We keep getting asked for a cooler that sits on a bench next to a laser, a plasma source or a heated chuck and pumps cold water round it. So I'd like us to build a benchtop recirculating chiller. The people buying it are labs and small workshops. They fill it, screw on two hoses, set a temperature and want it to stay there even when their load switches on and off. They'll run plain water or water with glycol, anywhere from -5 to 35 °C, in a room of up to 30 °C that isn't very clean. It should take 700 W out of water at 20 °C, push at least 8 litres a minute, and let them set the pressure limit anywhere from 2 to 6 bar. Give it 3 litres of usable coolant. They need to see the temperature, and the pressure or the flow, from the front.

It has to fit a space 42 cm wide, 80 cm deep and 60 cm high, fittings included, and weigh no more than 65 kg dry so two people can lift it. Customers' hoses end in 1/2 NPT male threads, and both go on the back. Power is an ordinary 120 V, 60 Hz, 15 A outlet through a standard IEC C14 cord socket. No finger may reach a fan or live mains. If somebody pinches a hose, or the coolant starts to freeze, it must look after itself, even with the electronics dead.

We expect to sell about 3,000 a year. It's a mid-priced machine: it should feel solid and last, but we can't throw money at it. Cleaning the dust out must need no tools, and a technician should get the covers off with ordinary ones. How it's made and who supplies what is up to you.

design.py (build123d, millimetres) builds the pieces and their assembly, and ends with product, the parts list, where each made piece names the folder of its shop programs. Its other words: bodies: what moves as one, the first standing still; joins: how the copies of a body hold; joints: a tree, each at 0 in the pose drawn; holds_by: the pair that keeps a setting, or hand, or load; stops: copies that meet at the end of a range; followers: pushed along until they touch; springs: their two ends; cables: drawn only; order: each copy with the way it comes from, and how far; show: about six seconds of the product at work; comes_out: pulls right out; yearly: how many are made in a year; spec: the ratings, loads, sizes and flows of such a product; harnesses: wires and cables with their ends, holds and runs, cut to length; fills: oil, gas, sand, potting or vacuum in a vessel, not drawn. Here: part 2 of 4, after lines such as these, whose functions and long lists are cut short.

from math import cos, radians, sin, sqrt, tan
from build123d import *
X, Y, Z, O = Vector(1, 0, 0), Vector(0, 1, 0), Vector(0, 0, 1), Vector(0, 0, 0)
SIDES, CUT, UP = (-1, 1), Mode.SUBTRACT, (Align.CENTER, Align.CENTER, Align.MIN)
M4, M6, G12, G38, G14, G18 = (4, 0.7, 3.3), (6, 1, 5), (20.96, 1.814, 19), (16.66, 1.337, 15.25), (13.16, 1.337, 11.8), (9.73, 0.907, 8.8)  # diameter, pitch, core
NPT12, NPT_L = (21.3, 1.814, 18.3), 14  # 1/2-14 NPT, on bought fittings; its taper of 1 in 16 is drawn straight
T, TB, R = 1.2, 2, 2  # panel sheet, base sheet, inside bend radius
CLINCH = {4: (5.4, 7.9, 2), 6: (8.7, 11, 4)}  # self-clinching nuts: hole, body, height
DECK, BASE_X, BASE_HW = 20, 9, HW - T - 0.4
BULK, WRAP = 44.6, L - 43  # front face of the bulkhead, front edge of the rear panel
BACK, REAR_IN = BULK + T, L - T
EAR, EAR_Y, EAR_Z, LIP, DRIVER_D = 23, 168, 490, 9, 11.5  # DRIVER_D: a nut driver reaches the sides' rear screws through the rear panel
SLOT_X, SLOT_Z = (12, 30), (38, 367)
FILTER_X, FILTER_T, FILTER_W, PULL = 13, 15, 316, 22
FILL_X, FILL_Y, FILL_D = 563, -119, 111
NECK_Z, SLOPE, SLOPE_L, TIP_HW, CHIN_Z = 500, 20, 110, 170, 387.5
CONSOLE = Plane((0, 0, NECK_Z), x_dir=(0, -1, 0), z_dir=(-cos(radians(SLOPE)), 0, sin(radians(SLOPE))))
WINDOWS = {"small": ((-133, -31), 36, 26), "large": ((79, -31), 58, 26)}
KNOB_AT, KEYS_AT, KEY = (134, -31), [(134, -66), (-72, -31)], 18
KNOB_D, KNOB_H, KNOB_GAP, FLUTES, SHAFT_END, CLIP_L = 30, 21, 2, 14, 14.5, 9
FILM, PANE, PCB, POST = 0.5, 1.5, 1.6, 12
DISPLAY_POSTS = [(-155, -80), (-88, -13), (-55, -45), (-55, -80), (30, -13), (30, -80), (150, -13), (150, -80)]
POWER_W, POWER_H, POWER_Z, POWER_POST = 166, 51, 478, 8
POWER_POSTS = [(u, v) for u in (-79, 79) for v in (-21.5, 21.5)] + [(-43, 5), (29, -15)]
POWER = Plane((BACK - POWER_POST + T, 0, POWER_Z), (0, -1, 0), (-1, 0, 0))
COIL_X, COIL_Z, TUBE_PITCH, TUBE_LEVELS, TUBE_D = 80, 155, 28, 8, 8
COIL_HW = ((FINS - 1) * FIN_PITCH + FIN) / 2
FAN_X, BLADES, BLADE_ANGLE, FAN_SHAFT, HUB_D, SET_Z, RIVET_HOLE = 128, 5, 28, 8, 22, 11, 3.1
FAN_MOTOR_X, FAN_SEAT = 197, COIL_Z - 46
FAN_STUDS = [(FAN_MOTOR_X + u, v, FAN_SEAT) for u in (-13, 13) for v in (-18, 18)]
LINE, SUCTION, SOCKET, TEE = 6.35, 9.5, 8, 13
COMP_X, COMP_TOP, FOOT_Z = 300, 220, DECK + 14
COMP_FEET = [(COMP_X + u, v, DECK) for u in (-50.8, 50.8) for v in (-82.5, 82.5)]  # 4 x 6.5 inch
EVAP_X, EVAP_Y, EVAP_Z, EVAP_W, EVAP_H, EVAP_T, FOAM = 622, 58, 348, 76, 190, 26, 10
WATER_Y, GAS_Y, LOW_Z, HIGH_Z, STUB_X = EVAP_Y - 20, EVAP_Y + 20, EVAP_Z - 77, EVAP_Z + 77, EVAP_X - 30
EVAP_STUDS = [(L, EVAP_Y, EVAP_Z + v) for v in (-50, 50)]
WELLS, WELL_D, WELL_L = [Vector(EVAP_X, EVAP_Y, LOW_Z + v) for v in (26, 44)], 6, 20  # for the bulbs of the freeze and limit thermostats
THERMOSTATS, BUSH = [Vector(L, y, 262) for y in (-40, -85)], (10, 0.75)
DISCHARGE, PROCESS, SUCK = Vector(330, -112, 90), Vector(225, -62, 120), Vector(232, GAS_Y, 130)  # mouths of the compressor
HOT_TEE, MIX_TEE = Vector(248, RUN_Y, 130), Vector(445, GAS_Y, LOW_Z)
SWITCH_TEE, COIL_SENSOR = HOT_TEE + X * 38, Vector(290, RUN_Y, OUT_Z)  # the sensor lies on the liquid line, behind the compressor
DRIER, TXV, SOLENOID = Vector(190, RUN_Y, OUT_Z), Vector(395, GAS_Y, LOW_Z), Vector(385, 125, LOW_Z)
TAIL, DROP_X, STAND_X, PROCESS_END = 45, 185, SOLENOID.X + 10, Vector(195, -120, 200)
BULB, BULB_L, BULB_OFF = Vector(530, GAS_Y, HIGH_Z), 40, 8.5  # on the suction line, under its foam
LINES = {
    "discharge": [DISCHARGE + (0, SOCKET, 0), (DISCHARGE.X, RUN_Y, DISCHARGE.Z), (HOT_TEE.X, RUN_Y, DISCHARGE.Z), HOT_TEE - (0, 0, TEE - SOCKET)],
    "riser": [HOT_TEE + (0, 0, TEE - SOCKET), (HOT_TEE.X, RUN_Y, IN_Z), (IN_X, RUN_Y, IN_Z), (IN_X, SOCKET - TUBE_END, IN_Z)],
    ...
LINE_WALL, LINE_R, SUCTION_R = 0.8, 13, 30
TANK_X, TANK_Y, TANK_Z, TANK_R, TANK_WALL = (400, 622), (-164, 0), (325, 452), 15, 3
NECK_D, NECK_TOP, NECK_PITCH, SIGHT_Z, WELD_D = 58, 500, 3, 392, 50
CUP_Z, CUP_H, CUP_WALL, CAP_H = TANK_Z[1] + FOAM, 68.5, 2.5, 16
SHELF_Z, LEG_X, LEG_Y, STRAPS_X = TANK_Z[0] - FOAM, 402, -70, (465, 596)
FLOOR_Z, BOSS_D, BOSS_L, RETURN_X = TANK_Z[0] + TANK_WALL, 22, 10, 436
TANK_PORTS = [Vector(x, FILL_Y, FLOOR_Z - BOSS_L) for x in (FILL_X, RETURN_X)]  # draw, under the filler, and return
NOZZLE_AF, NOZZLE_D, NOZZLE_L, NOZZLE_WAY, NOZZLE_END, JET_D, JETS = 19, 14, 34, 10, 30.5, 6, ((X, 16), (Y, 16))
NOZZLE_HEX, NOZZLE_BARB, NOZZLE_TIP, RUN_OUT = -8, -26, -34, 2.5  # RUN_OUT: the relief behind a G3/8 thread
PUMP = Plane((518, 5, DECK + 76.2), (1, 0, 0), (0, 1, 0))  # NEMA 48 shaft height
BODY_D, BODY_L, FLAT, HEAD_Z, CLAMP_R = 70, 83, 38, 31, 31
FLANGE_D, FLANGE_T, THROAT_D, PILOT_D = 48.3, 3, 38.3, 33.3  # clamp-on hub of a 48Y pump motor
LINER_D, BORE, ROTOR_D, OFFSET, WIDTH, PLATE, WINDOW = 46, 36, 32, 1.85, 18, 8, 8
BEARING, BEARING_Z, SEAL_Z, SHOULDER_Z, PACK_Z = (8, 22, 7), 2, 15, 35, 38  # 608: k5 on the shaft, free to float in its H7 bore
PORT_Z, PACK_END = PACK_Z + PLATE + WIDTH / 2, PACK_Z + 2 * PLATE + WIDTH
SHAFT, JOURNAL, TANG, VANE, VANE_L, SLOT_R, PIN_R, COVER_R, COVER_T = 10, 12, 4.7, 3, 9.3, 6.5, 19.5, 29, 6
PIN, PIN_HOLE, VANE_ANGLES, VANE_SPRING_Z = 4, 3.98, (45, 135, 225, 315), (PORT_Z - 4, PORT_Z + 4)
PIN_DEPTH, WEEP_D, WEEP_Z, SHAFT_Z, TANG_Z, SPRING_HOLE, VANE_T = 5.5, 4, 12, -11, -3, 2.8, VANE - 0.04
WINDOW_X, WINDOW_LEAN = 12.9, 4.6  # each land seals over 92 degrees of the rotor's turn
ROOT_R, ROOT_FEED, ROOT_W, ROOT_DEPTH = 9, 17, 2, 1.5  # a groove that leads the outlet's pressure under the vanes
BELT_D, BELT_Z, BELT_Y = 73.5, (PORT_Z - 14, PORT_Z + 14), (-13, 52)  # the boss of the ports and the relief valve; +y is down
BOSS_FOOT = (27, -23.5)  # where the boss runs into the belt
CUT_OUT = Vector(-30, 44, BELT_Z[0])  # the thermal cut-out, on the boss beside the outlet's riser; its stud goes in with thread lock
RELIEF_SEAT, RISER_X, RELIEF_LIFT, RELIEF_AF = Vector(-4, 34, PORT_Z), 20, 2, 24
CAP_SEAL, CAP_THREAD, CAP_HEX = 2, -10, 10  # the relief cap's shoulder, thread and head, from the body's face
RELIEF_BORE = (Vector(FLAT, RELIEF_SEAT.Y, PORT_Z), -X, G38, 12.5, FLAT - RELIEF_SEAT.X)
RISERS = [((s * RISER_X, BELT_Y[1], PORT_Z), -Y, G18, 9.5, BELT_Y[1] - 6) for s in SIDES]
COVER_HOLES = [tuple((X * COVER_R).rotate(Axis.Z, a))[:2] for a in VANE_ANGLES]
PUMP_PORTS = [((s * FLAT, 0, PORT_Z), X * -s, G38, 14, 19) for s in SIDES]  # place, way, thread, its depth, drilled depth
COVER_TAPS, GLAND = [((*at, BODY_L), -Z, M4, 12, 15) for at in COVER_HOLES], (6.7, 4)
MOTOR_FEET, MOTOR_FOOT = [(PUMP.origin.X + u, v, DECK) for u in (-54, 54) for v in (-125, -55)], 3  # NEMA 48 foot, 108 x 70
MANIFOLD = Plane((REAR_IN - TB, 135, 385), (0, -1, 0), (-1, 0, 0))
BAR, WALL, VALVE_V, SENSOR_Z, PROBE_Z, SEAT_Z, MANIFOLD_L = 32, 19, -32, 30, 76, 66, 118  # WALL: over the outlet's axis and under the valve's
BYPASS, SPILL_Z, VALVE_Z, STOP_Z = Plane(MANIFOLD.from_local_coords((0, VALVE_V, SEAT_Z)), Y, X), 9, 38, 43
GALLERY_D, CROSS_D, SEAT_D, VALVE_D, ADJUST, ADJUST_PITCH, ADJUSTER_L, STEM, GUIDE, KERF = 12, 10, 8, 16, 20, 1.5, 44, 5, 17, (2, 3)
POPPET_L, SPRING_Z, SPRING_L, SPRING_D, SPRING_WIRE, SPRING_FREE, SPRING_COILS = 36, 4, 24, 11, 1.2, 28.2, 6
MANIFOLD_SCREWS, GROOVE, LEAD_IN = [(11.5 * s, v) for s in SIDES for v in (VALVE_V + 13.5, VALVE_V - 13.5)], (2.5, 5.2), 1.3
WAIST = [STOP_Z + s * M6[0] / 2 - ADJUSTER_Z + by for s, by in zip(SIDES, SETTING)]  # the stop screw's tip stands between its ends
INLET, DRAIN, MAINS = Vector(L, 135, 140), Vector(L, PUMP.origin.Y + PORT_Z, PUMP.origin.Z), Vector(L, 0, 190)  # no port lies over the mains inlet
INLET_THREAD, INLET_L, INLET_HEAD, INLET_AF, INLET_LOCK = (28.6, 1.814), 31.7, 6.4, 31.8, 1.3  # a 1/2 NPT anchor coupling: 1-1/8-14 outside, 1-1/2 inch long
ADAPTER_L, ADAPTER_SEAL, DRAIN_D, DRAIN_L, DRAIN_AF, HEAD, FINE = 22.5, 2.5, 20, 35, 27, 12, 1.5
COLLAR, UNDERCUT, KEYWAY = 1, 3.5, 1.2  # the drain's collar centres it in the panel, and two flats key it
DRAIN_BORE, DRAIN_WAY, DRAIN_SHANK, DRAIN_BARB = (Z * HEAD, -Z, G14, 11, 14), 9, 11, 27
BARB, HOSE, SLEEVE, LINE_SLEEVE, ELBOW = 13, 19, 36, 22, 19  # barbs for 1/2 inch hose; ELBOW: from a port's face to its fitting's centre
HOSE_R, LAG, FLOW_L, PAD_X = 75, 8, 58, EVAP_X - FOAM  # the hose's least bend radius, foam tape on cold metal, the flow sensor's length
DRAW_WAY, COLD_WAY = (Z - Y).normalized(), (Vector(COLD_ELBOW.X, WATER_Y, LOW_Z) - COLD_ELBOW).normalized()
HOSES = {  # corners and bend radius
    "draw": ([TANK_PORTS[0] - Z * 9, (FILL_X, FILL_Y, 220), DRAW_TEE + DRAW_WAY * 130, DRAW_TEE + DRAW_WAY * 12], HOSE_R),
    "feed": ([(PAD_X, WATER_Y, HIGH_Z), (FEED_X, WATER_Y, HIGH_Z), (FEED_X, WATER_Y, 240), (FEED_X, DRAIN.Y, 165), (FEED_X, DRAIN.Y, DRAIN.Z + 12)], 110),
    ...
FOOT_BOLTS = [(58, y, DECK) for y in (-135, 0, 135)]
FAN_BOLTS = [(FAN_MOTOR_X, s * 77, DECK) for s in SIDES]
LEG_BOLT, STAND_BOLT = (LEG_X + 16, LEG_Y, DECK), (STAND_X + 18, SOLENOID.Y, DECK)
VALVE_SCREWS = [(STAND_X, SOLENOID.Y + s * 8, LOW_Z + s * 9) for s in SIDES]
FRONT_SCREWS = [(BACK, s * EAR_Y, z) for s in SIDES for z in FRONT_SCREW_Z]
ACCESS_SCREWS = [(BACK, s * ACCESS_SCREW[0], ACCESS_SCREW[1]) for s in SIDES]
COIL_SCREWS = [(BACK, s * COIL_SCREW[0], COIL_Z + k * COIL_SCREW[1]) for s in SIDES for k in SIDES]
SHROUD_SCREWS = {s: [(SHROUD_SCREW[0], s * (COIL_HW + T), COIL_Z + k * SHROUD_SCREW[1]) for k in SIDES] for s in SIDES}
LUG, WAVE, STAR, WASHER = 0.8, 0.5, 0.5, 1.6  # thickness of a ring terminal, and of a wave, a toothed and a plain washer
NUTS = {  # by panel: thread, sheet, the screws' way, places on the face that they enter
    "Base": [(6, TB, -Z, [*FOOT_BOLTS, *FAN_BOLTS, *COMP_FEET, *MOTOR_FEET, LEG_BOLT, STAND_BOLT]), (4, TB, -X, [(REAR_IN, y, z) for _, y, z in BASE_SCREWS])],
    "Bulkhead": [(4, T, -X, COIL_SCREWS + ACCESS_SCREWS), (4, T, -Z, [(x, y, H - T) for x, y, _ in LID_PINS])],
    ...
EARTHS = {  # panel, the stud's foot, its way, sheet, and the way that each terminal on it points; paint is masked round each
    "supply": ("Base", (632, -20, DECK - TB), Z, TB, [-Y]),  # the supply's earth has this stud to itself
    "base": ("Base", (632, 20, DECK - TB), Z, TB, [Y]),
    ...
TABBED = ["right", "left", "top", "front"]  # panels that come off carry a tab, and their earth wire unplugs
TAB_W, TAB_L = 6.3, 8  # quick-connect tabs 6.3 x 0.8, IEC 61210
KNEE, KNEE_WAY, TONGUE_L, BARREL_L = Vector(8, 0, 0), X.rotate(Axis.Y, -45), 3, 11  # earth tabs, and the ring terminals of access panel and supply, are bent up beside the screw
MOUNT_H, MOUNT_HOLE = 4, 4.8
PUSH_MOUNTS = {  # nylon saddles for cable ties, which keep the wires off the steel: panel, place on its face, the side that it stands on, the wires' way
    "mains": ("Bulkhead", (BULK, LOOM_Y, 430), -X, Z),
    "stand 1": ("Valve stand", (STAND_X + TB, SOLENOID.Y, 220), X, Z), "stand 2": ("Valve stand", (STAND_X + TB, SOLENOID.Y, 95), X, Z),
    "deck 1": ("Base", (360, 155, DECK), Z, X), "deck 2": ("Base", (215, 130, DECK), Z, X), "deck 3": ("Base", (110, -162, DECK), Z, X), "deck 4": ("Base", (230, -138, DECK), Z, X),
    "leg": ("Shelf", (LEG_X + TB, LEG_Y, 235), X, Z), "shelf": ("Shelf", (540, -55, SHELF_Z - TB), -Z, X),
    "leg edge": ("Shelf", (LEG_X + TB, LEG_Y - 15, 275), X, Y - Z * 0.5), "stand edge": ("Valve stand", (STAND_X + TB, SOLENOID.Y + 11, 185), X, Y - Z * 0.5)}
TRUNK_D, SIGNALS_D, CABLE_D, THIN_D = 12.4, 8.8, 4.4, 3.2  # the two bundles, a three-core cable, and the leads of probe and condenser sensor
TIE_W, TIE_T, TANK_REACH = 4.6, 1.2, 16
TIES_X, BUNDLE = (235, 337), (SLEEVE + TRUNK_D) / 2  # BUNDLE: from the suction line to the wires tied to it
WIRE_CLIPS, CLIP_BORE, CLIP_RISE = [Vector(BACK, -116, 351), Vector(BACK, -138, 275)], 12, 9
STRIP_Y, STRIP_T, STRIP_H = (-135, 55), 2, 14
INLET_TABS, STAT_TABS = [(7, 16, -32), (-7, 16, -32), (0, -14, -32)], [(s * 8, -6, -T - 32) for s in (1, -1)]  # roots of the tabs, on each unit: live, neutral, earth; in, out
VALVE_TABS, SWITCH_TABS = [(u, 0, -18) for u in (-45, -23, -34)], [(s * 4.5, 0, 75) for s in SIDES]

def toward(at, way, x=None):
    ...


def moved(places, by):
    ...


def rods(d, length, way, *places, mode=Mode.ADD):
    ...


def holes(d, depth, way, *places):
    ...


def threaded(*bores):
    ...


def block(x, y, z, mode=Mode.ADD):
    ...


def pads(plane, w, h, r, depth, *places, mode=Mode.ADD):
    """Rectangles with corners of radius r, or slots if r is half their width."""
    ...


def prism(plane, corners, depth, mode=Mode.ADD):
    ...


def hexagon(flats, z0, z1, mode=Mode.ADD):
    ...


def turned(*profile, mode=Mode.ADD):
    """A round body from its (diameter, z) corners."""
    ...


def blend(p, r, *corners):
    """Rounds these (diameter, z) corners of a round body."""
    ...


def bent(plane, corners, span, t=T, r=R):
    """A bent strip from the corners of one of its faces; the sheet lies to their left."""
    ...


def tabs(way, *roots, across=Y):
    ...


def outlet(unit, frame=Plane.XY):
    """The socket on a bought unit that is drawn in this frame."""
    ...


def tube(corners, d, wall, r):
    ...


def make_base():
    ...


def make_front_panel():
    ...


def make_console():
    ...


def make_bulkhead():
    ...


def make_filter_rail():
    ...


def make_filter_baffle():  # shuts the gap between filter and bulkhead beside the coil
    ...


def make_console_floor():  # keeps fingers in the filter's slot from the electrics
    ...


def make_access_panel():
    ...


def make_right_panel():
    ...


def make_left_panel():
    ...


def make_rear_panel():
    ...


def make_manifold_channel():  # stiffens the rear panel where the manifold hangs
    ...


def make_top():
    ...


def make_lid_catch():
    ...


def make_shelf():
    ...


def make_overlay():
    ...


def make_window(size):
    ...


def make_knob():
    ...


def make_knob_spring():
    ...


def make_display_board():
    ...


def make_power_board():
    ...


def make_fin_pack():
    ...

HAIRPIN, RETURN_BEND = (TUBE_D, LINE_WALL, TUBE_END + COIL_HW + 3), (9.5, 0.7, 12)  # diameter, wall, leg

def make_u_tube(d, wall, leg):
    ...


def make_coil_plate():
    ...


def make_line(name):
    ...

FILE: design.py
def make_tank_pad(sight=False):
    with BuildPart() as p:
        block((0, FOAM), (TANK_Y[0] - FOAM, TANK_Y[1] + FOAM), (SHELF_Z, CUP_Z))
        fillet(p.edges().filter_by(Axis.X).group_by(Axis.Z)[-1], TANK_R + FOAM)
        if sight:
            pads(Plane.YZ, 31, 93, 11, FOAM, (FILL_Y, SIGHT_Z), mode=CUT)
    return p.part


def make_tank_mat():
    with BuildPart() as p:
        block(TANK_X, TANK_Y, (0, FOAM))
        holes(33, FOAM, Z, *[(at.X, at.Y) for at in TANK_PORTS])
        holes(10, FOAM, Z, PUSH_MOUNTS["shelf"][1][:2])  # room for the tie mount's barb
    return p.part


def make_spill_cup():
    w = CUP_WALL
    with BuildPart() as p:
        foot, top = -FOAM - TANK_WALL, NECK_TOP - CUP_Z  # the shoulder is pressed on the tank's roof and melts into it; drawn as welded
        turned((WELD_D, foot), (WELD_D, -FOAM), (NECK_D, -FOAM), (NECK_D + 0.2, 0), (98, 0), (106, CUP_H - w), (122, CUP_H - w), (122, CUP_H), (106.3 - 2 * w, CUP_H), (98.3 - 2 * w, w),
               (NECK_D + 0.6, w), (NECK_D, top - CAP_H), (NECK_D, top), (NECK_D - 5, top), (NECK_D - 6, w - FOAM), (WELD_D - 4.8, w - FOAM), (WELD_D - 5, foot))  # cup and threaded neck in one
        blend(p, 0.8, (98.3 - 2 * w, w), (NECK_D + 0.6, w), (NECK_D + 0.2, 0), (106, CUP_H - w), (NECK_D - 6, w - FOAM))
        blend(p, 0.8 + w, (98, 0), (106.3 - 2 * w, CUP_H))
    return p.part


def make_cap():
    with BuildPart() as p:
        turned((NECK_D, 0), (64, 0), (63.4, CAP_H + 1.5), (57, CAP_H + 1.5), (56.8, CAP_H + 2.5), (50, CAP_H + 2.5), (49.8, CAP_H + 3.5), (1.5, CAP_H + 3.5), (1.5, CAP_H + 1), (45, CAP_H + 1),
               (46, CAP_H - 0.5), (NECK_D, CAP_H - 0.5))  # the hole vents the reservoir
        blend(p, 1, (45, CAP_H + 1), (63.4, CAP_H + 1.5))
        with PolarLocations(32, 6):
            Cone(2.2, 1.9, CAP_H, align=UP)
    return p.part


def make_tank_nozzle():  # G3/8, set in thread sealant; its shut end turns the flow sideways, under the water
    with BuildPart() as p:
        hexagon(NOZZLE_AF, NOZZLE_HEX, 0)
        turned((0, NOZZLE_TIP), (BARB - 1, NOZZLE_TIP), (BARB + 1, NOZZLE_BARB), (BARB, NOZZLE_BARB + 1), (BARB, 0), (G38[0] - 2, 0), (G38[0] - 2, RUN_OUT), (G38[0], RUN_OUT),
               (G38[0], BOSS_L - 1), (NOZZLE_D, BOSS_L), (NOZZLE_D, NOZZLE_L - 2), (NOZZLE_D - 4, NOZZLE_L), (0, NOZZLE_L))
        holes(NOZZLE_WAY, NOZZLE_END - NOZZLE_TIP, Z, Z * NOZZLE_TIP)
        for way, z in JETS:
            holes(JET_D, 2 * NOZZLE_D, way, Z * z - way * NOZZLE_D)
    return p.part


# Vane pump, all of it
def make_pump_body():
    seat = BEARING[1] + 0.01
    with BuildPart() as p:
        turned((seat, -3), (PILOT_D - 1, -3), (PILOT_D - 0.04, -2.5), (PILOT_D - 0.04, 0), (FLANGE_D, 0), (FLANGE_D, FLANGE_T), (THROAT_D, 4.5), (THROAT_D, 16), (BODY_D, HEAD_Z),
               (BODY_D, BELT_Z[0]), (BELT_D, BELT_Z[0]), (BELT_D, BELT_Z[1]), (BODY_D, BELT_Z[1]), (BODY_D, BODY_L - 0.5), (BODY_D - 1, BODY_L), (0, BODY_L), (0, SEAL_Z), (seat, SEAL_Z))
        half = [BOSS_FOOT, (FLAT, BELT_Y[0]), (FLAT, BELT_Y[1])]
        prism(Plane.XY.offset(BELT_Z[0]), half + [(-x, y) for x, y in half[::-1]], BELT_Z[1] - BELT_Z[0])
        turned((0, BODY_L), (LINER_D + 1.2, BODY_L), (LINER_D, BODY_L - 1.6), (LINER_D, PACK_Z), (24, PACK_Z), (24, SEAL_Z), (0, SEAL_Z), mode=CUT)
        threaded(*PUMP_PORTS, *COVER_TAPS, RELIEF_BORE, *RISERS, (CUT_OUT, Z, M4, 8, 10))  # the ports are Rp3/8; two plugged risers lead to the relief valve
        holes(SEAT_D, RELIEF_SEAT.X + RISER_X, -X, RELIEF_SEAT)
        holes(PIN_HOLE, PIN_DEPTH, -Z, (0, -PIN_R, PACK_Z))
        holes(WEEP_D, THROAT_D, Y, Z * WEEP_Z)  # straight down, between seal and bearing
    return p.part


CAP_NOSE, CAP_GUIDE = (RELIEF_SEAT.X - FLAT + by for by in (SPRING_Z + SPRING_L, POPPET_L + RELIEF_LIFT))


def make_relief_cap():  # G3/8; it guides the poppet and seats its spring
    d, neck = G38[0], CAP_SEAL - RUN_OUT
    with BuildPart() as p:
        hexagon(RELIEF_AF, CAP_SEAL, CAP_HEX)
        turned((STEM, CAP_NOSE), (SPRING_D, CAP_NOSE), (SPRING_D, CAP_THREAD), (d - 2, CAP_THREAD), (d, CAP_THREAD + 1), (d, neck), (d - 2, neck), (d - 2, CAP_SEAL), (0, CAP_SEAL), (0, CAP_GUIDE), (STEM, CAP_GUIDE))
    return p.part


def make_pump_cover():
    d, end = LINER_D - 0.08, PACK_END + 1.6 - BODY_L
    with BuildPart() as p:
        turned((0, end - 1.2), (30, end - 1.2), (30, end), (d - 1, end), (d, end + 0.5), (d, -GLAND[0]), (LINER_D - 3.2, -GLAND[0]), (LINER_D - 3.2, -GLAND[1]), (d, -GLAND[1]), (d, 0), (BODY_D, 0), (BODY_D, COVER_T - 0.5),
               (BODY_D - 1, COVER_T), (0, COVER_T))
        holes(4.5, COVER_T, Z, *COVER_HOLES)
    return p.part


def make_liner():
    with BuildPart() as p:
        Cylinder(LINER_D / 2 - 0.03, WIDTH, align=UP)
        holes(BORE, WIDTH, Z, (0, OFFSET))
        holes(PIN + 0.2, WIDTH, Z, (0, -PIN_R))
        for s in SIDES:  # ports
            with Locations(Pos(s * WINDOW_X, 0, WIDTH / 2) * Rot(0, 0, -s * WINDOW_LEAN) * Pos(s * LINER_D / 2, 0)):
                Box(LINER_D, 2 * LINER_D, WINDOW, mode=CUT)
    return p.part


def make_end_plate():
    with BuildPart() as p:
        Cylinder(LINER_D / 2 - 0.03, PLATE, align=UP)
        holes(JOURNAL, PLATE, Z, O)
        holes(PIN + 0.2, PLATE, Z, (0, -PIN_R))
    return p.part


def make_port_plate():  # its groove faces the rotor, and is fed from the outlet's side
    with BuildPart() as p:
        add(make_end_plate())
        add(ring(2 * ROOT_R + ROOT_W, 2 * ROOT_R - ROOT_W, ROOT_DEPTH), mode=CUT)
        pads(Plane.XY, ROOT_FEED - ROOT_R + ROOT_W, ROOT_W, ROOT_W / 2, ROOT_DEPTH, (-(ROOT_FEED + ROOT_R) / 2, 0), mode=CUT)
    return p.part


def make_rotor():
    z0, z1, j, end = PORT_Z - WIDTH / 2 + 0.03, PORT_Z + WIDTH / 2 - 0.03, JOURNAL - 0.05, PACK_END - 0.5
    seat, shoulder = BEARING[0] + 0.004, BEARING_Z + BEARING[2]
    with BuildPart() as p:
        turned((0, SHAFT_Z), (seat - 1, SHAFT_Z), (seat, SHAFT_Z + 1), (seat, shoulder), (SHAFT - 0.4, shoulder), (SHAFT + 0.01, shoulder + 0.6), (SHAFT + 0.01, SHOULDER_Z),
               (j - 0.6, SHOULDER_Z), (j, SHOULDER_Z + 0.3), (j, z0), (ROTOR_D, z0), (ROTOR_D, z1), (j, z1), (j, end - 0.5), (j - 1, end), (0, end))
        with Locations((0, 0, PORT_Z)), PolarLocations(SLOT_R, 4):
            Box(ROTOR_D, VANE, WIDTH + 1, align=(Align.MIN, Align.CENTER, Align.CENTER), mode=CUT)
        for s in SIDES:
            block((-SHAFT, SHAFT), (s * TANG / 2, s * SHAFT), (SHAFT_Z, TANG_Z), CUT)
        for way, z in zip((X, Y), VANE_SPRING_Z):
            holes(SPRING_HOLE, ROTOR_D, way, Z * z - way * ROTOR_D / 2)
    return p.part


def make_vane():
    with BuildPart() as p:
        block((VANE_T / 2 - VANE_L, 0), (-VANE_T / 2, VANE_T / 2), (0, WIDTH - 0.06))
        Cylinder(VANE_T / 2, WIDTH - 0.06, align=UP)
    return p.part


def vane_reach(angle):
    """From the rotor's axis to the centre of a vane's round tip."""
    return OFFSET * sin(radians(angle)) + sqrt((BORE / 2 - VANE_T / 2 - 0.01) ** 2 - (OFFSET * cos(radians(angle))) ** 2)


def vane_foot(angle, z):
    return (X * (vane_reach(angle) + VANE_T / 2 - VANE_L)).rotate(Axis.Z, angle) + Z * z


VANE_SPRING = (2.5, 0.3, (vane_foot(45, 0) - vane_foot(225, 0)).length, 22, 22)  # diameter, wire, fitted and free length, coils; it spreads two opposite vanes


def make_vane_spring():
    d, wire, length, *_ = VANE_SPRING
    return ring(d, d - 2 * wire, length)


# Manifold and ports
MANIFOLD_BORES = [  # place, way, thread, its depth, drilled depth
    (O, Z, G12, 16, 20), (Z * MANIFOLD_L, -Z, G38, 14, 17), *[((0, WALL, z), -Y, G14, 10, 17) for z in (SENSOR_Z, PROBE_Z)],
    ((0, VALVE_V - WALL, SEAT_Z - SPILL_Z), Y, G38, 12.5, 17), ((0, VALVE_V - WALL, SEAT_Z - STOP_Z), Y, M6, 14, 17),
    ((0, VALVE_V, 0), Z, (ADJUST, ADJUST_PITCH, ADJUST - ADJUST_PITCH), SEAT_Z - VALVE_Z - 2.5, SEAT_Z - VALVE_Z), *[((u, v, 0), Z, M4, 8.5, 11) for u, v in MANIFOLD_SCREWS]]


def make_manifold():
    with BuildPart() as valve:
        turned((0, 0), (VALVE_D, 0), (VALVE_D, VALVE_Z - LEAD_IN), (VALVE_D + 2 * LEAD_IN * tan(radians(30)), VALVE_Z), (0, VALVE_Z))
        rods(SEAT_D, PROBE_Z - SEAT_Z, -Z, O)
    with BuildPart() as p:
        block((-BAR / 2, BAR / 2), (VALVE_V - WALL, WALL), (0, MANIFOLD_L))
        threaded(*MANIFOLD_BORES)  # the outlet is G1/2, the hoses' ports Rp3/8
        holes(GALLERY_D, MANIFOLD_L, Z, O)
        holes(CROSS_D, WALL - VALVE_V + SEAT_D / 2 + 1, -Y, (0, WALL, PROBE_Z))  # through the probe's port, down to the valve
        add(toward((0, VALVE_V, SEAT_Z), -Z) * valve.part, mode=CUT)
    return p.part


def make_poppet():
    with BuildPart() as p:
        turned((0, -2), (SEAT_D - 4, -2), (SEAT_D + 4, 2), (SEAT_D + 4, 4), (8, 4), (8, 8), (STEM - 0.1, 9.5), (STEM - 0.1, POPPET_L - 0.5), (STEM - 1, POPPET_L), (0, POPPET_L))
    return p.part


def make_adjuster():
    d = VALVE_D - 0.1
    with BuildPart() as p:
        turned((STEM, 0), (d - 1, 0), (d, 0.5), (d, GROOVE[0]), (VALVE_D - 3.2, GROOVE[0]), (VALVE_D - 3.2, GROOVE[1]), (d, GROOVE[1]), (d, WAIST[0]),
               (10, WAIST[0]), (10, WAIST[1]), (ADJUST - 2, WAIST[1]), (ADJUST, WAIST[1] + 1), (ADJUST, ADJUSTER_L - 1), (ADJUST - 2, ADJUSTER_L), (0, ADJUSTER_L), (0, GUIDE), (STEM, GUIDE))
        pads(Plane.XY.offset(ADJUSTER_L), ADJUST, KERF[0], 0, -KERF[1], (0, 0), mode=CUT)
    return p.part


def make_spring(wire):
    return ring(SPRING_D, SPRING_D - 2 * wire, SPRING_L)


def make_drain():  # G1/4 female
    d = DRAIN_D
    with BuildPart() as p:
        hexagon(DRAIN_AF, 0, HEAD)
        turned((0, 0), (d, 0), (d, -COLLAR), (d - 2.2, -COLLAR), (d - 2.2, -UNDERCUT), (d, -UNDERCUT), (d, 1 - DRAIN_SHANK), (d - 2, -DRAIN_SHANK),
               (BARB, -DRAIN_SHANK), (BARB, 1 - DRAIN_BARB), (BARB + 1, -DRAIN_BARB), (BARB - 1, -DRAIN_L), (0, -DRAIN_L))
        for s in SIDES:
            block((-d, d), (s * (d / 2 - KEYWAY), s * d), (-DRAIN_SHANK, 0), CUT)
        holes(DRAIN_WAY, HEAD + DRAIN_L, -Z, Z * HEAD)
        threaded(DRAIN_BORE)
    return p.part


# Bought parts
def ring(d, bore, h, z=0):
    with BuildPart() as p:
        turned((bore, z), (d, z), (d, z + h), (bore, z + h))
    return p.part


def round_part(*profile):
    with BuildPart() as p:
        turned(*profile)
    return p.part


def make_bolt(d, length, flats, head):
    with BuildPart() as p:
        hexagon(flats, 0, head)
        rods(d, length, -Z, O)
    return p.part


def make_screw(d, length, across, head):
    with BuildPart() as p:
        turned((0, -length), (d, -length), (d, 0), (across, 0), (across, head * 0.45), (across * 0.6, head), (0, head))
        with Locations((0, 0, head)), PolarLocations(0, 2, angular_range=180):
            Box(d, d / 5, head, mode=CUT)
    return p.part


def make_cap_screw(d, length, across):
    return round_part((0, -length), (d, -length), (d, 0), (across, 0), (across, d), (0, d))


def make_clinch_nut(d):
    shank, body, h = CLINCH[d]
    return round_part((d, -0.9), (shank, -0.9), (shank, 0), (body, 0), (body, h), (d, h))


def make_nut(d, flats, h):
    with BuildPart() as p:
        hexagon(flats, 0, h)
        holes(d, h, Z, O)
    return p.part


def sockets(*mouths):
    """Brazing sockets: mouth, way inward, length, the tube's diameter."""
    for at, way, length, d in mouths:
        rods(d + 1.8, length, way, at)
    for at, way, length, d in mouths:
        holes(d - 1.6, length, way, at)
        holes(d + 0.1, SOCKET, way, at)


def make_compressor():
    with BuildPart() as p:
        with BuildSketch(Plane.XY.offset(FOOT_Z + 2)), Locations((COMP_X, 0)):
            SlotOverall(180, 148, rotation=90)
        extrude(amount=COMP_TOP - FOOT_Z - 2)
        fillet(p.edges().group_by(Axis.Z)[-1], 55)
        fillet(p.edges().group_by(Axis.Z)[0], 40)
        pads(Plane.XY.offset(145), 153, 183, 76.5, 8, (COMP_X, 0))
        pads(Plane.XY.offset(FOOT_Z), 132, 196, 15, 3, (COMP_X, 0))
        holes(17, 3, Z, *moved(COMP_FEET, Z * 14))
        block((COMP_X - 25, COMP_X + 35), (80, 125), (75, 140))  # relay and terminal cover
        outlet("Compressor")
        sockets((DISCHARGE, Y, 36, LINE), (PROCESS, X, 26, LINE), (SUCK, X, 38, SUCTION))
    return p.part


def make_tee():
    with BuildPart() as p:
        Sphere(4.2)
        sockets((Z * TEE, -Z, TEE, LINE), (Z * -TEE, Z, TEE, LINE), (X * TEE, -X, TEE, LINE))
    return p.part


def make_drier():
    with BuildPart() as p:
        turned((0, -34), (7, -34), (19, -26), (19, 26), (7, 34), (0, 34))
        sockets((Z * TAIL, -Z, TAIL, LINE), (Z * -TAIL, Z, TAIL, LINE))
    return p.part


def make_expansion_valve():
    with BuildPart() as p:
        turned((0, -16), (18, -16), (18, 20), (36, 24), (36, 28), (12, 33), (0, 33))
        sockets((Z * -TAIL, Z, TAIL + 2, LINE), (X * 25, -X, 27, LINE))
    return p.part


def make_solenoid_valve():
    with BuildPart() as p:
        Box(20, 26, 30)
        holes(4, 7, -X, *moved(VALVE_SCREWS, -SOLENOID))
        rods(12, 16, -X, O)
        pads(Plane.YZ.offset(-15), 30, 36, 5, -38, (0, 0))
        tabs(-Z, *VALVE_TABS)
        sockets((Z * TAIL, -Z, TAIL, LINE), (Z * -TAIL, Z, TAIL, LINE))
    return p.part


def make_evaporator():
    with BuildPart() as p:
        pads(Plane.YZ.offset(EVAP_X), EVAP_W, EVAP_H, 18, EVAP_T, (EVAP_Y, EVAP_Z))
        rods(14, REAR_IN - EVAP_X, -X, *moved(EVAP_STUDS, -X * T))
        rods(6, 10, X, *moved(EVAP_STUDS, -X * T))
        water = [(STUB_X, WATER_Y, z) for z in (LOW_Z, HIGH_Z)]
        rods(BARB, 30, X, *water)
        holes(10, 46, X, *water)
        sockets(((STUB_X, GAS_Y, LOW_Z), X, 46, LINE), ((STUB_X, GAS_Y, HIGH_Z), X, 46, SUCTION))
        holes(WELL_D, WELL_L, X, *WELLS)
        holes(12, HIGH_Z - LOW_Z, Z, *[(EVAP_X + 12, y, LOW_Z) for y in (WATER_Y, GAS_Y)])
    return p.part


def make_fan_motor():
    with BuildPart() as p:
        rods(84, 50, X, (FAN_MOTOR_X - 25, 0, COIL_Z))
        fillet(p.edges().filter_by(GeomType.CIRCLE), 8)
        block((FAN_MOTOR_X - 19, FAN_MOTOR_X + 19), (-25, 25), (FAN_SEAT, COIL_Z))
        rods(4, 9, -Z, *FAN_STUDS)
        outlet("Fan motor")
        holes(FAN_SHAFT + 0.05, 40, X, (FAN_MOTOR_X - 25, 0, COIL_Z))
    return p.part


def make_fan_shaft():
    with BuildPart() as p:
        Cylinder(FAN_SHAFT / 2, FAN_MOTOR_X + 15 - FAN_X, align=UP)
        block((3.2, 5), (-4, 4), (0, 24), CUT)
    return p.part


def make_pump_motor():  # 48Y frame with a pilot for a clamp-on pump
    with BuildPart() as p:
        turned((0, -180), (120, -180), (143, -168), (143, -26), (120, -14), (THROAT_D, -12), (THROAT_D, -4.5), (FLANGE_D, -FLANGE_T), (FLANGE_D, 0), (PILOT_D, 0), (PILOT_D, -3.5), (12.75, -3.5), (12.75, -60), (0, -60))
        foot = PUMP.origin.Z - DECK
        block((-70, 70), (foot - MOTOR_FOOT, foot), (-150, -40))
        block((-40, 40), (50, foot), (-150, -40))
        block((-21, 21), (-93, -60), (-85, -35))  # terminal box
        rods(40, 75, Z, (0, -86, -165))  # run capacitor
        outlet("Pump motor", PUMP)
        holes(8.7, MOTOR_FOOT, -Y, *map(PUMP.to_local_coords, map(Vector, MOTOR_FEET)))
    return p.part


def make_motor_shaft():
    with BuildPart() as p:
        rods(12.7, 56, Z, Z * -60)
        block((-7, 7), (-TANG / 2 - 0.05, TANG / 2 + 0.05), (-12, 0), CUT)
    return p.part


def make_clamp_half():
    with BuildPart() as p:
        half = [(THROAT_D + 3, 4.85), (THROAT_D + 3, 4.05), (FLANGE_D + 0.6, 2.91)]
        turned((FLANGE_D + 2.2, 3.5), *half, *[(d, -z) for d, z in half[::-1]], (FLANGE_D + 2.2, -3.5))
        for s, d in zip(SIDES, (4, 4.5)):
            block((0.5, 4.5), (s * (FLANGE_D / 2 + 0.5), s * (CLAMP_R + 5)), (-4.5, 4.5))
            holes(d, 5, X, (0, s * CLAMP_R, 0))
        block((-FLANGE_D, 0.5), (-FLANGE_D, FLANGE_D), (-6, 6), CUT)
    return p.part


def make_inlet():  # 1/2 NPT female at both ends
    with BuildPart() as p:
        hexagon(INLET_AF, 0, INLET_HEAD)
        rods(INLET_THREAD[0], INLET_L, -Z, O)
        threaded((Z * INLET_HEAD, -Z, NPT12, NPT_L, INLET_HEAD + INLET_L), (Z * -INLET_L, Z, NPT12, NPT_L, NPT_L))
    return p.part


def make_adapter():  # G1/2 male to 1/2 NPT female
    with BuildPart() as p:
        hexagon(27, ADAPTER_SEAL, ADAPTER_L)
        rods(G12[0], 14, -Z, Z * ADAPTER_SEAL)
        threaded((Z * ADAPTER_L, -Z, NPT12, NPT_L, NPT_L + 3))
        holes(GALLERY_D, 2 * ADAPTER_L, -Z, Z * ADAPTER_L)
    return p.part

def make_fitting(kind, size=G38):  # brass, 1/2 inch hose to a taper thread, which comes tight in sealant; its barbs are drawn plain
    with BuildPart() as p:
        rods(size[0], 10 if kind == "barb" else 19, Z, Z * -10)
        if kind == "barb":
            hexagon(19, 0, 8)
            rods(BARB, 34, Z, O)
        else:
            block((-10, 10), (-10, 10), (ELBOW - 10, ELBOW + 10))
            for way in [X, Z] if kind == "tee" else [X]:
                rods(BARB, 36, way, Z * ELBOW)
            holes(10, 36, X, Z * ELBOW)
        holes(10, ELBOW + (15 if kind == "elbow" else 50), Z, Z * -10)
    return p.part


def make_flow_sensor(length=FLOW_L):
    with BuildPart() as p:
        turned((11, -10), (NPT12[0], -10), (NPT12[0], 4), (27, 4), (27, length), (NPT12[0], length), (NPT12[0], length - NPT_L), (11, length - NPT_L))
        rods(34, 26, X, (-8, 0, 30))
        holes(11, length, Z, O)
    return p.part


def make_probe():
    with BuildPart() as p:
        turned((0, -21), (4, -21), (4, -9), (G14[0], -9), (G14[0], 2), (13, 2), (13, 34), (9, 34), (9, 56), (4, 58), (4, 76), (0, 76))
        hexagon(19, 2, 14)
        hexagon(16, 20, 28)
    return p.part


def make_pressure_sensor():
    with BuildPart() as p:
        turned((0, -9), (G14[0], -9), (G14[0], 2), (17, 2), (17, 12), (0, 12))
        hexagon(19, 2, 9)
        outlet("Pressure sensor", Plane(ON_SENSOR))
        pads(Plane.XY.offset(14), 1.5, LUG, 0, 10, (-6, 0), (0, 0), (6, 0))  # its three blades
    return p.part


def make_mains_inlet():  # IEC 60320 C14
    with BuildPart() as p:
        pads(Plane.XY, 34, 84, 6, 3, (0, 0))
        pads(Plane.XY, 28, 56, 2, -32, (0, 0))
        prism(Plane.XY.offset(3), [(-12.3, -24), (12.3, -24), (12.3, -13), (7, -7.5), (-7, -7.5), (-12.3, -13)], -17, CUT)
        pads(Plane.XY.offset(-14), 2, 4, 0, 13, (-7, -17.5), (7, -17.5), (0, -13.5))
        pads(Plane.XY.offset(3), 16.1, 24.4, 0, -10, (0, 12), mode=CUT)
        holes(4.5, 3, Z, (0, -36), (0, 36))
        tabs(-Z, *INLET_TABS[:2])
        tabs(-Z, INLET_TABS[2], across=X)
    return p.part


def make_rocker():
    with BuildPart() as p:
        prism(Plane.YZ.offset(-8), [(-10, 0), (0, -4), (10, -3.5), (10, 4), (0, 5), (-10, 8)], 16)
    return p.part


def make_encoder():
    with BuildPart() as p:
        Box(12, 12, 6.5, align=UP)
        Cylinder(3.5, 11.5, align=UP)
        holes(6.05, 10, Z, Z * 2)
    return p.part


def make_encoder_shaft():
    with BuildPart() as p:
        rods(6, POST + SHAFT_END - 2, Z, Z * 2)
        block((1.5, 3), (-3, 3), (POST + KNOB_GAP + 3, 40), CUT)
    return p.part


def make_key_switch():
    with BuildPart() as p:
        Box(12, 12, 4, align=UP)
        holes(6.1, 2, Z, Z * 2)
    return p.part


def make_key():
    with BuildPart() as p:
        pads(Plane.XY.offset(POST + 1), KEY, KEY, 4, -5, (0, 0))
        rods(6, POST - 3, Z, Z * 2.5)
    return p.part


def make_air_filter():
    h = SLOT_Z[1] - SLOT_Z[0] - 3
    with BuildPart() as p:
        pads(Plane.YZ, FILTER_W, h, 0, FILTER_T, (0, h / 2))
        pads(Plane.YZ, 4, h - 24, 0, FILTER_T, *[(6 * k, h / 2) for k in range(-24, 25)], mode=CUT)
        pads(Plane.YZ, FILTER_W + 2 * PULL, 30, 6, 1.5, (0, h / 2))
        holes(16, 1.5, X, *[(0, s * (FILTER_W / 2 + 10), h / 2) for s in SIDES])
    return p.part


def make_strainer():  # it stands over the draw nozzle, and its shut top keeps a vortex from it; the mesh is drawn as slots
    top = NECK_TOP - FLOOR_Z
    with BuildPart() as p:
        turned((NOZZLE_D + 0.1, 0), (42, 0), (42, 40), (3, 40), (3, top - 8), (12, top - 8), (12, top - 2), (0, top - 2), (0, 39), (40, 39), (40, 1), (NOZZLE_D + 0.1, 1))
        with Locations((0, 0, 20)), PolarLocations(20.5, 12):
            Box(4, 7, 34, mode=CUT)
    return p.part


def make_tank_boss():
    return round_part((G38[0], 0), (27, 0), (27, 4), (32, 4), (32, BOSS_L - TANK_WALL), (BOSS_D, BOSS_L - TANK_WALL), (BOSS_D, BOSS_L), (G38[0], BOSS_L))


def make_tank_strap():  # round tank and shelf, under the foam
    (y0, y1), top = TANK_Y, TANK_Z[1]
    with BuildPart() as p:
        with BuildSketch(Plane.YZ) as s:
            Polygon((y0, top), (y0, SHELF_Z), (y0 + 6, SHELF_Z - 16), (y1 - 6, SHELF_Z - 16), (y1, SHELF_Z), (y1, top), align=None)
            fillet(s.vertices().group_by(Axis.Y)[-1], TANK_R)
            inside = s.face()
            offset(amount=0.4)
            add(inside, mode=CUT)
        extrude(amount=8)
    return p.part


def make_thermostat():  # its screw is set from outside
    with BuildPart() as p:
        pads(Plane.XY.offset(-T), 30, 36, 3, -32, (0, 0))
        rods(BUSH[0], 8, Z, Z * -T)
        tabs(-Z, *STAT_TABS)
        pads(Plane.XY.offset(8 - T), 6, 1, 0, -1.5, (0, 0), mode=CUT)
    return p.part


def make_pressure_switch():
    with BuildPart() as p:
        turned((0, 0), (LINE, 0), (LINE, 42), (20, 45), (20, 72), (16, 75), (0, 75))
        tabs(Z, *SWITCH_TABS)
    return p.part


def make_wire_clip():  # its two horns are twisted shut
    with BuildPart() as p:
        turned((0, 0), (11, 0), (11, 1.2), (5, 2.6), (0, 2.6))
        rods(CLIP_BORE + 3, 2.4, X, (-1.2, 0, CLIP_RISE))
        rods(3.5, 9, Z, Z * (CLIP_RISE + CLIP_BORE / 2 + 0.5))
        holes(CLIP_BORE, 2.4, X, (-1.2, 0, CLIP_RISE))
    return p.part


def make_tank_tie():
    loop = (TANK_REACH, -TIE_W / 2, 2 + SIGNALS_D / 2)
    with BuildPart() as p:
        pads(Plane.XY, TANK_REACH + 10, 10, 4, 1.6, (TANK_REACH / 2, 0))
        holes(4.3, 1.6, Z, O)
        rods(SIGNALS_D + 2 * TIE_T, TIE_W, Y, loop)
        holes(SIGNALS_D, TIE_W, Y, loop)
    return p.part


def make_tie_mount():
    with BuildPart() as p:
        pads(Plane.XY, 12.7, 12.7, 1, 1, (0, 0))
        pads(Plane.XY, 9, 6, 0, MOUNT_H, (0, 0))
        pads(Plane.XY.offset(1), 5, 6, 0, 1.6, (0, 0), mode=CUT)
    return p.part


def make_push_mount():  # its split barb snaps through a hole in the sheet
    stem, grip = MOUNT_HOLE - 0.1, TB + 0.1
    with BuildPart() as p:
        turned((0, 0), (stem, 0), (stem, -grip), (MOUNT_HOLE + 0.8, -grip), (3, -grip - 3), (0, -grip - 3))
        pads(Plane.XY, 1.2, 6, 0, -grip - 3, (0, 0), mode=CUT)
        add(make_tie_mount())
    return p.part


def make_edge_strip():  # covers the front panel's lip under the display board's leads
    top, back = CHIN_Z + 0.7 + STRIP_T, 2 * T + STRIP_T
    with BuildPart() as p:
        block((0, back), STRIP_Y, (top - STRIP_H, top))
        fillet(p.edges().filter_by(Axis.Y).group_by(Axis.Z)[-1], 1.8)
        block((0, 2 * T), STRIP_Y, (top - STRIP_H, top - STRIP_T), CUT)
    return p.part


def make_earth_tab(width=TAB_W, length=TONGUE_L + TAB_L):
    with BuildPart() as p:
        bent(Plane.XZ, [(q.X, q.Z) for q in (O, KNEE, KNEE + KNEE_WAY * length)], (-width / 2, width / 2), LUG, LUG)
        Cylinder(4, LUG, align=UP)
        holes(4.3, LUG, Z, O)
    return p.part


def make_ring_terminal():
    with BuildPart() as p:
        add(make_earth_tab(4.5, TONGUE_L))
        rods(5.5, BARREL_L, KNEE_WAY, KNEE + KNEE_WAY * TONGUE_L)
    return p.part


def make_hose(name, sleeve=False):
    corners, r = HOSES[name]
    return tube(corners, SLEEVE, (SLEEVE - HOSE) / 2, r) if sleeve else tube(corners, HOSE, (HOSE - 12.7) / 2, r)


def hose_ends(name):
    p = [Vector(c) for c in HOSES[name][0]]
    return [(p[0], (p[1] - p[0]).normalized()), (p[-1], (p[-2] - p[-1]).normalized())]


def make_bulb():
    with BuildPart() as p:
        rods(SUCTION, BULB_L, Z, X * BULB_OFF)
        holes(SUCTION, BULB_L, Z, O)
    return p.part


def make_bulb_strap():
    with BuildPart() as p:
        for d, mode in ((SUCTION + 1, Mode.ADD), (SUCTION, CUT)):
            pads(Plane.XY.offset(BULB_L / 2 - 6), BULB_OFF + d, d, d / 2, 12, (BULB_OFF / 2, 0), mode=mode)
    return p.part


def make_suction_sleeve():
    with BuildPart() as p:
        add(tube([(PAD_X, GAS_Y, HIGH_Z), *LINES["suction"][1:3], SUCK - X], SLEEVE, (SLEEVE - SUCTION) / 2, SUCTION_R))
        pads(Plane(BULB, Y, X), BULB_OFF + 11, 11, 5.5, BULB_L, (BULB_OFF / 2, 0), mode=CUT)  # the foam stretches over the bulb
    return p.part


def make_manifold_lagging():
    elbow, way = Z * (MANIFOLD_L + ELBOW), MANIFOLD.to_local_coords(MANIFOLD.origin + COLD_WAY)
    with BuildPart() as p:
        for g, mode in ((LAG, Mode.ADD), (0, CUT)):
            block((-BAR / 2 - g, BAR / 2 + g), (VALVE_V - WALL - g, WALL + g), (0, MANIFOLD_L + g), mode)
            if g:
                fillet(p.edges().filter_by(Axis.Z), LAG)
            rods(29 + 2 * g, ELBOW + 12 + g, Z, Z * MANIFOLD_L, mode=mode)
        holes(22.5, LAG, Y, (0, WALL, SENSOR_Z), (0, WALL, PROBE_Z))
        holes(22.5, LAG, -Y, (0, VALVE_V - WALL, SEAT_Z - SPILL_Z))
        holes(12.5, 7, -Y, (0, VALVE_V - WALL, SEAT_Z - STOP_Z))
        holes(SLEEVE, 20, way, elbow + way * 12)
    return p.part


def make_pump_lagging():  # the neck and its weep hole stay free
    reach, port = FLAT + ELBOW + 12, Z * PORT_Z
    with BuildPart() as p:
        for g, mode in ((LAG, Mode.ADD), (0, CUT)):
            rods(BELT_D + 2 * g, BODY_L + 11 - HEAD_Z + 2 * g, Z, Z * (HEAD_Z - g), mode=mode)
            block((-FLAT - g, FLAT + 11 + g), (BELT_Y[0] - g, BELT_Y[1] + g), (BELT_Z[0] - g, BELT_Z[1] + g), mode)
            rods(29 + 2 * g, 2 * (reach + g), X, port - X * (reach + g), mode=mode)
        turned((0, 16), (THROAT_D, 16), (BODY_D, HEAD_Z), (0, HEAD_Z), mode=CUT)
        holes(17, LAG, -Z, CUT_OUT)
        for s, way in ((-1, -Y), (1, X), (1, (-Y - Z).normalized())):
            holes(SLEEVE, 20, way, port + X * s * (FLAT + ELBOW) + way * 12)
    return p.part


def make_inlet_lagging():  # on flow sensor and tee
    tee = Z * (FLOW_L + ELBOW)
    with BuildPart() as p:
        for g, mode in ((LAG, Mode.ADD), (0, CUT)):
            rods(37.2 + 2 * g, INLET_L - T + FLOW_L + ELBOW + 12 + g, Z, Z * (T - INLET_L), mode=mode)
            rods(34 + 2 * g, 26 + g, X, (-8, 0, 30), mode=mode)
        for way in (X, Z):
            holes(SLEEVE, 20, way, tee + way * 12)
        holes(5, 2 * LAG, X, (18, 0, 30))
    return p.part


def make_valve_lagging():  # on the expansion valve's body, its nipple and the tee
    with BuildPart() as p:
        for g, mode in ((LAG, Mode.ADD), (0, CUT)):
            rods(18 + 2 * g, 36 + g, Z, Z * (-16 - g), mode=mode)
            rods(8.5 + 2 * g, MIX_TEE.X + 15 - TXV.X, X, O, mode=mode)
        holes(8.3, 2 * LAG, Z, Z * (-16 - LAG), MIX_TEE - TXV)
    return p.part


def make_cable_tie():
    with BuildPart() as p:
        for grown, mode in ((TIE_T, Mode.ADD), (0, CUT)):
            with BuildSketch() as s:
                Circle(SLEEVE / 2 + grown)
                with Locations((0, -BUNDLE)):
                    Circle(TRUNK_D / 2 + grown)
                make_hull()
            extrude(s.sketch, TIE_W, mode=mode)
        block((SLEEVE / 2 + 0.5, SLEEVE / 2 + 6), (-3.5, 3.5), (-TIE_T, TIE_W + TIE_T))
    return p.part


def make_plug():
    with BuildPart() as p:
        hexagon(19, 2, 8)
        rods(G14[0], 11, Z, Z * -9)
    return p.part


def o_ring(bore, cord=2):
    with BuildPart() as p:
        Torus((bore + cord) / 2, cord / 2)
    return p.part


def on_stud(name, lugs=0):
    """The place on an earth stud over so many terminals; x points along the next one."""
    _, at, way, t, ways = EARTHS[name]
    return toward(Vector(at) + way * (t + LUG * lugs), way, ways[lugs % len(ways)])


FAN, FILLER, FLIP = toward((FAN_X, 0, COIL_Z), X, Y), Pos(FILL_X, FILL_Y), Rot(180, 0, 0)
ON_CONSOLE, ON_PUMP, ON_MANIFOLD, ON_POWER, ON_MAINS = CONSOLE.location, PUMP.location, MANIFOLD.location, POWER.location, toward(MAINS, X, Y)
CLINCHED = [(panel, d, Vector(at) + way * t, way) for panel, rows in NUTS.items() for d, t, way, places in rows for at in places]
ON_SENSOR, ON_SWITCH, ON_STATS = ON_MANIFOLD * toward((0, WALL, SENSOR_Z), Y), Pos(SWITCH_TEE + Z * (TEE - SOCKET)), [toward(at, X, Y) for at in THERMOSTATS]
ON_LUGS = [*[toward(at, X, way) for at, way in zip(moved(ACCESS_SCREWS, X * (T + STAR)), (-Y - Z, Z * 0.6 - Y))], on_stud("access"), on_stud("supply")]  # paint is masked under the two screws
ON_ROTOR, ON_BYPASS, ON_RELIEF, ON_FLOW = ON_PUMP * Rot(0, 0, VANE_ANGLES[0]), BYPASS.location, ON_PUMP * toward(RELIEF_SEAT, X), toward(INLET - X * INLET_L, -X, Z)

if __name__ == "__main__":
    bolt4, bolt6, bolt35, nut4, nut6 = make_bolt(4, 10, 7, 2.8), make_bolt(6, 12, 10, 4), make_bolt(6, 35, 10, 4), make_nut(4, 7, 3.2), make_nut(6, 10, 7)
    screw3, screw4, cap_screw = make_screw(3, 6, 5.6, 2.4), make_screw(4, 8, 8, 3.1), make_cap_screw(4, 16, 7)
    lid_pin = round_part((0, -5), (4, -5), (4, 0), (5.5, 0), (5.5, 2), (8.5, 2), (8.5, 3.6), (7, 4.4), (0, 4.4))
    rivet = round_part((0, 1.8), (3, 1.4), (5.2, 0), (3, 0), (3, -3 - T), (5.2, -3 - T), (3, -4.4 - T), (0, -4.8 - T))
    mount = round_part((6.6, 0), (30, 0), (30, 14), (17, 14), (17, 17), (21, 17), (21, 23), (6.6, 23))
    stud, washer, clamp, post, short_post = round_part((0, 0), (4, 0), (4, 12), (0, 12)), ring(12, 6.4, WASHER), ring(HOSE + 1.6, HOSE, 7), ring(4.2, 3, POST), ring(4.2, 3, POWER_POST)
    rail, coil_plate, hairpin, return_bend = make_filter_rail(), make_coil_plate(), make_u_tube(*HAIRPIN), make_u_tube(*RETURN_BEND)
    baffle, poppet, nozzle, nipple, thermostat, strap = make_filter_baffle(), make_poppet(), make_tank_nozzle(), make_line("nipple"), make_thermostat(), make_tank_strap()
    vane, tee, elbow, tab, tie, key_switch = make_vane(), make_tee(), make_fitting("elbow"), make_earth_tab(), make_cable_tie(), make_key_switch()
    here, on_wave, wave4, wave6, clinch, lock_nut = Location(), Pos(0, 0, WAVE), ring(9, 4.3, WAVE), ring(12, 6.4, WAVE), {d: make_clinch_nut(d) for d in CLINCH}, make_nut(4, 7, 5)
    deck = [Pos(at) for at in moved(FOOT_BOLTS, Z * T) + moved(FAN_BOLTS + [LEG_BOLT], Z * TB) + moved(MOTOR_FEET, Z * (MOTOR_FOOT + WASHER)) + moved([STAND_BOLT], Z * TB)]
    feet, stop = [Pos(at) for at in moved(COMP_FEET, Z * (23 + WASHER))], ON_BYPASS * toward((0, -WALL, STOP_Z), -Y)
    frame = [*[toward(at, X) for at in FRONT_SCREWS + moved(COIL_SCREWS, X * T) + moved(ACCESS_SCREWS, X * (T + STAR + LUG))],
             *[toward(at, Y * s) for s in SIDES for at in moved(SHROUD_SCREWS[s], Y * s * T)],
             *[toward((x + T, s * EAR_Y, EAR_Z), X) for x in (BACK, WRAP) for s in SIDES],
             *[ON_PUMP * Rot(0, 0, a) * toward((4.5, CLAMP_R, 0), X) for a in (0, 180)],
             *[ON_MANIFOLD * Pos(*at, -TB - T) * FLIP for at in MANIFOLD_SCREWS]]
    cover = [ON_PUMP * Pos(*at, BODY_L + COVER_T) for at in COVER_HOLES]
    earths = [on_stud(name, len(ways)) for name, (*_, ways) in EARTHS.items()]
    assembly = Compound(children=[
        here * make_base(),  # Base-1
        here * make_front_panel(),  # Front panel-1
        here * make_console(),  # Console-1
        here * make_console_floor(),  # Console floor-1
        here * make_bulkhead(),  # Bulkhead-1
        Pos(0, 0, SLOT_Z[0] + 1) * rail,  # Filter rail-1
        Pos(0, 0, SLOT_Z[1] - 1) * FLIP * rail,  # Filter rail-2
        *[Pos(0, 0, sum(SLOT_Z) / 2) * turn * baffle for turn in (here, FLIP)],  # Filter baffle
        Pos(FILTER_X, 0, SLOT_Z[0] + 1) * make_air_filter(),  # Air filter-1
        here * make_access_panel(),  # Access panel-1
        here * make_right_panel(),  # Right panel-1
        here * make_left_panel(),  # Left panel-1
        here * make_rear_panel(),  # Rear panel-1
        here * make_manifold_channel(),  # Manifold channel-1
        here * make_top(),  # Top-1
        here * make_lid_catch(),  # Lid catch-1
        here * make_shelf(),  # Shelf-1
        ON_CONSOLE * make_overlay(),  # Overlay-1
        ON_CONSOLE * Pos(*WINDOWS["small"][0], -PANE) * make_window("small"),  # Small window-1
        ON_CONSOLE * Pos(*WINDOWS["large"][0], -PANE) * make_window("large"),  # Large window-1
        ON_CONSOLE * Pos(*KNOB_AT, KNOB_GAP) * make_knob(),  # Knob-1
        ON_CONSOLE * Pos(*KNOB_AT, SHAFT_END - CLIP_L) * make_knob_spring(),  # Knob spring-1
        ON_CONSOLE * Pos(*KNOB_AT, -POST) * make_encoder(),  # Encoder-1
        ON_CONSOLE * Pos(*KNOB_AT, -POST) * make_encoder_shaft(),  # Encoder shaft-1
        ON_CONSOLE * Pos(*KEYS_AT[0], -POST) * key_switch,  # Power switch-1
        ON_CONSOLE * Pos(*KEYS_AT[0], -POST) * make_key(),  # Power key-1
        ON_CONSOLE * Pos(*KEYS_AT[1], -POST) * key_switch,  # Select switch-1
        ON_CONSOLE * Pos(*KEYS_AT[1], -POST) * make_key(),  # Select key-1
        ON_CONSOLE * Pos(0, 0, -POST - PCB) * make_display_board(),  # Display board-1
        ON_POWER * make_power_board(),  # Power board-1
        *[ON_CONSOLE * Pos(*at) * FLIP * post for at in DISPLAY_POSTS],  # Standoff
        *[ON_POWER * Pos(*at, -POWER_POST) * short_post for at in POWER_POSTS],  # Short standoff
        *[ON_CONSOLE * Pos(*at, -POST - PCB) * FLIP * screw3 for at in DISPLAY_POSTS],  # Board screw
        *[ON_POWER * Pos(*at, PCB) * screw3 for at in POWER_POSTS],  # Board screw
        ON_MAINS * make_mains_inlet(),  # Mains inlet-1
        ON_MAINS * Pos(0, 12) * make_rocker(),  # Breaker rocker-1
        *[toward(at, way) * stud for _, at, way, *_ in EARTHS.values()],  # Earth stud
        *[on_stud(name) * tab for name in TABBED],  # Earth tab
        *[toward(at, X) * ring(8, 4.3, STAR) for at in moved(ACCESS_SCREWS, X * T)],  # Toothed washer
        *[at * make_ring_terminal() for at in ON_LUGS],  # Earth terminal
        *[at * wave4 for at in earths],  # Earth washer
        *[at * on_wave * nut4 for at in earths],  # Earth nut
        toward((COIL_X, -COIL_HW, COIL_Z), Y, X) * make_fin_pack(),  # Fin pack-1
        *[Pos(0, 0, COIL_Z) * turn * coil_plate for turn in (here, FLIP)],  # Coil plate
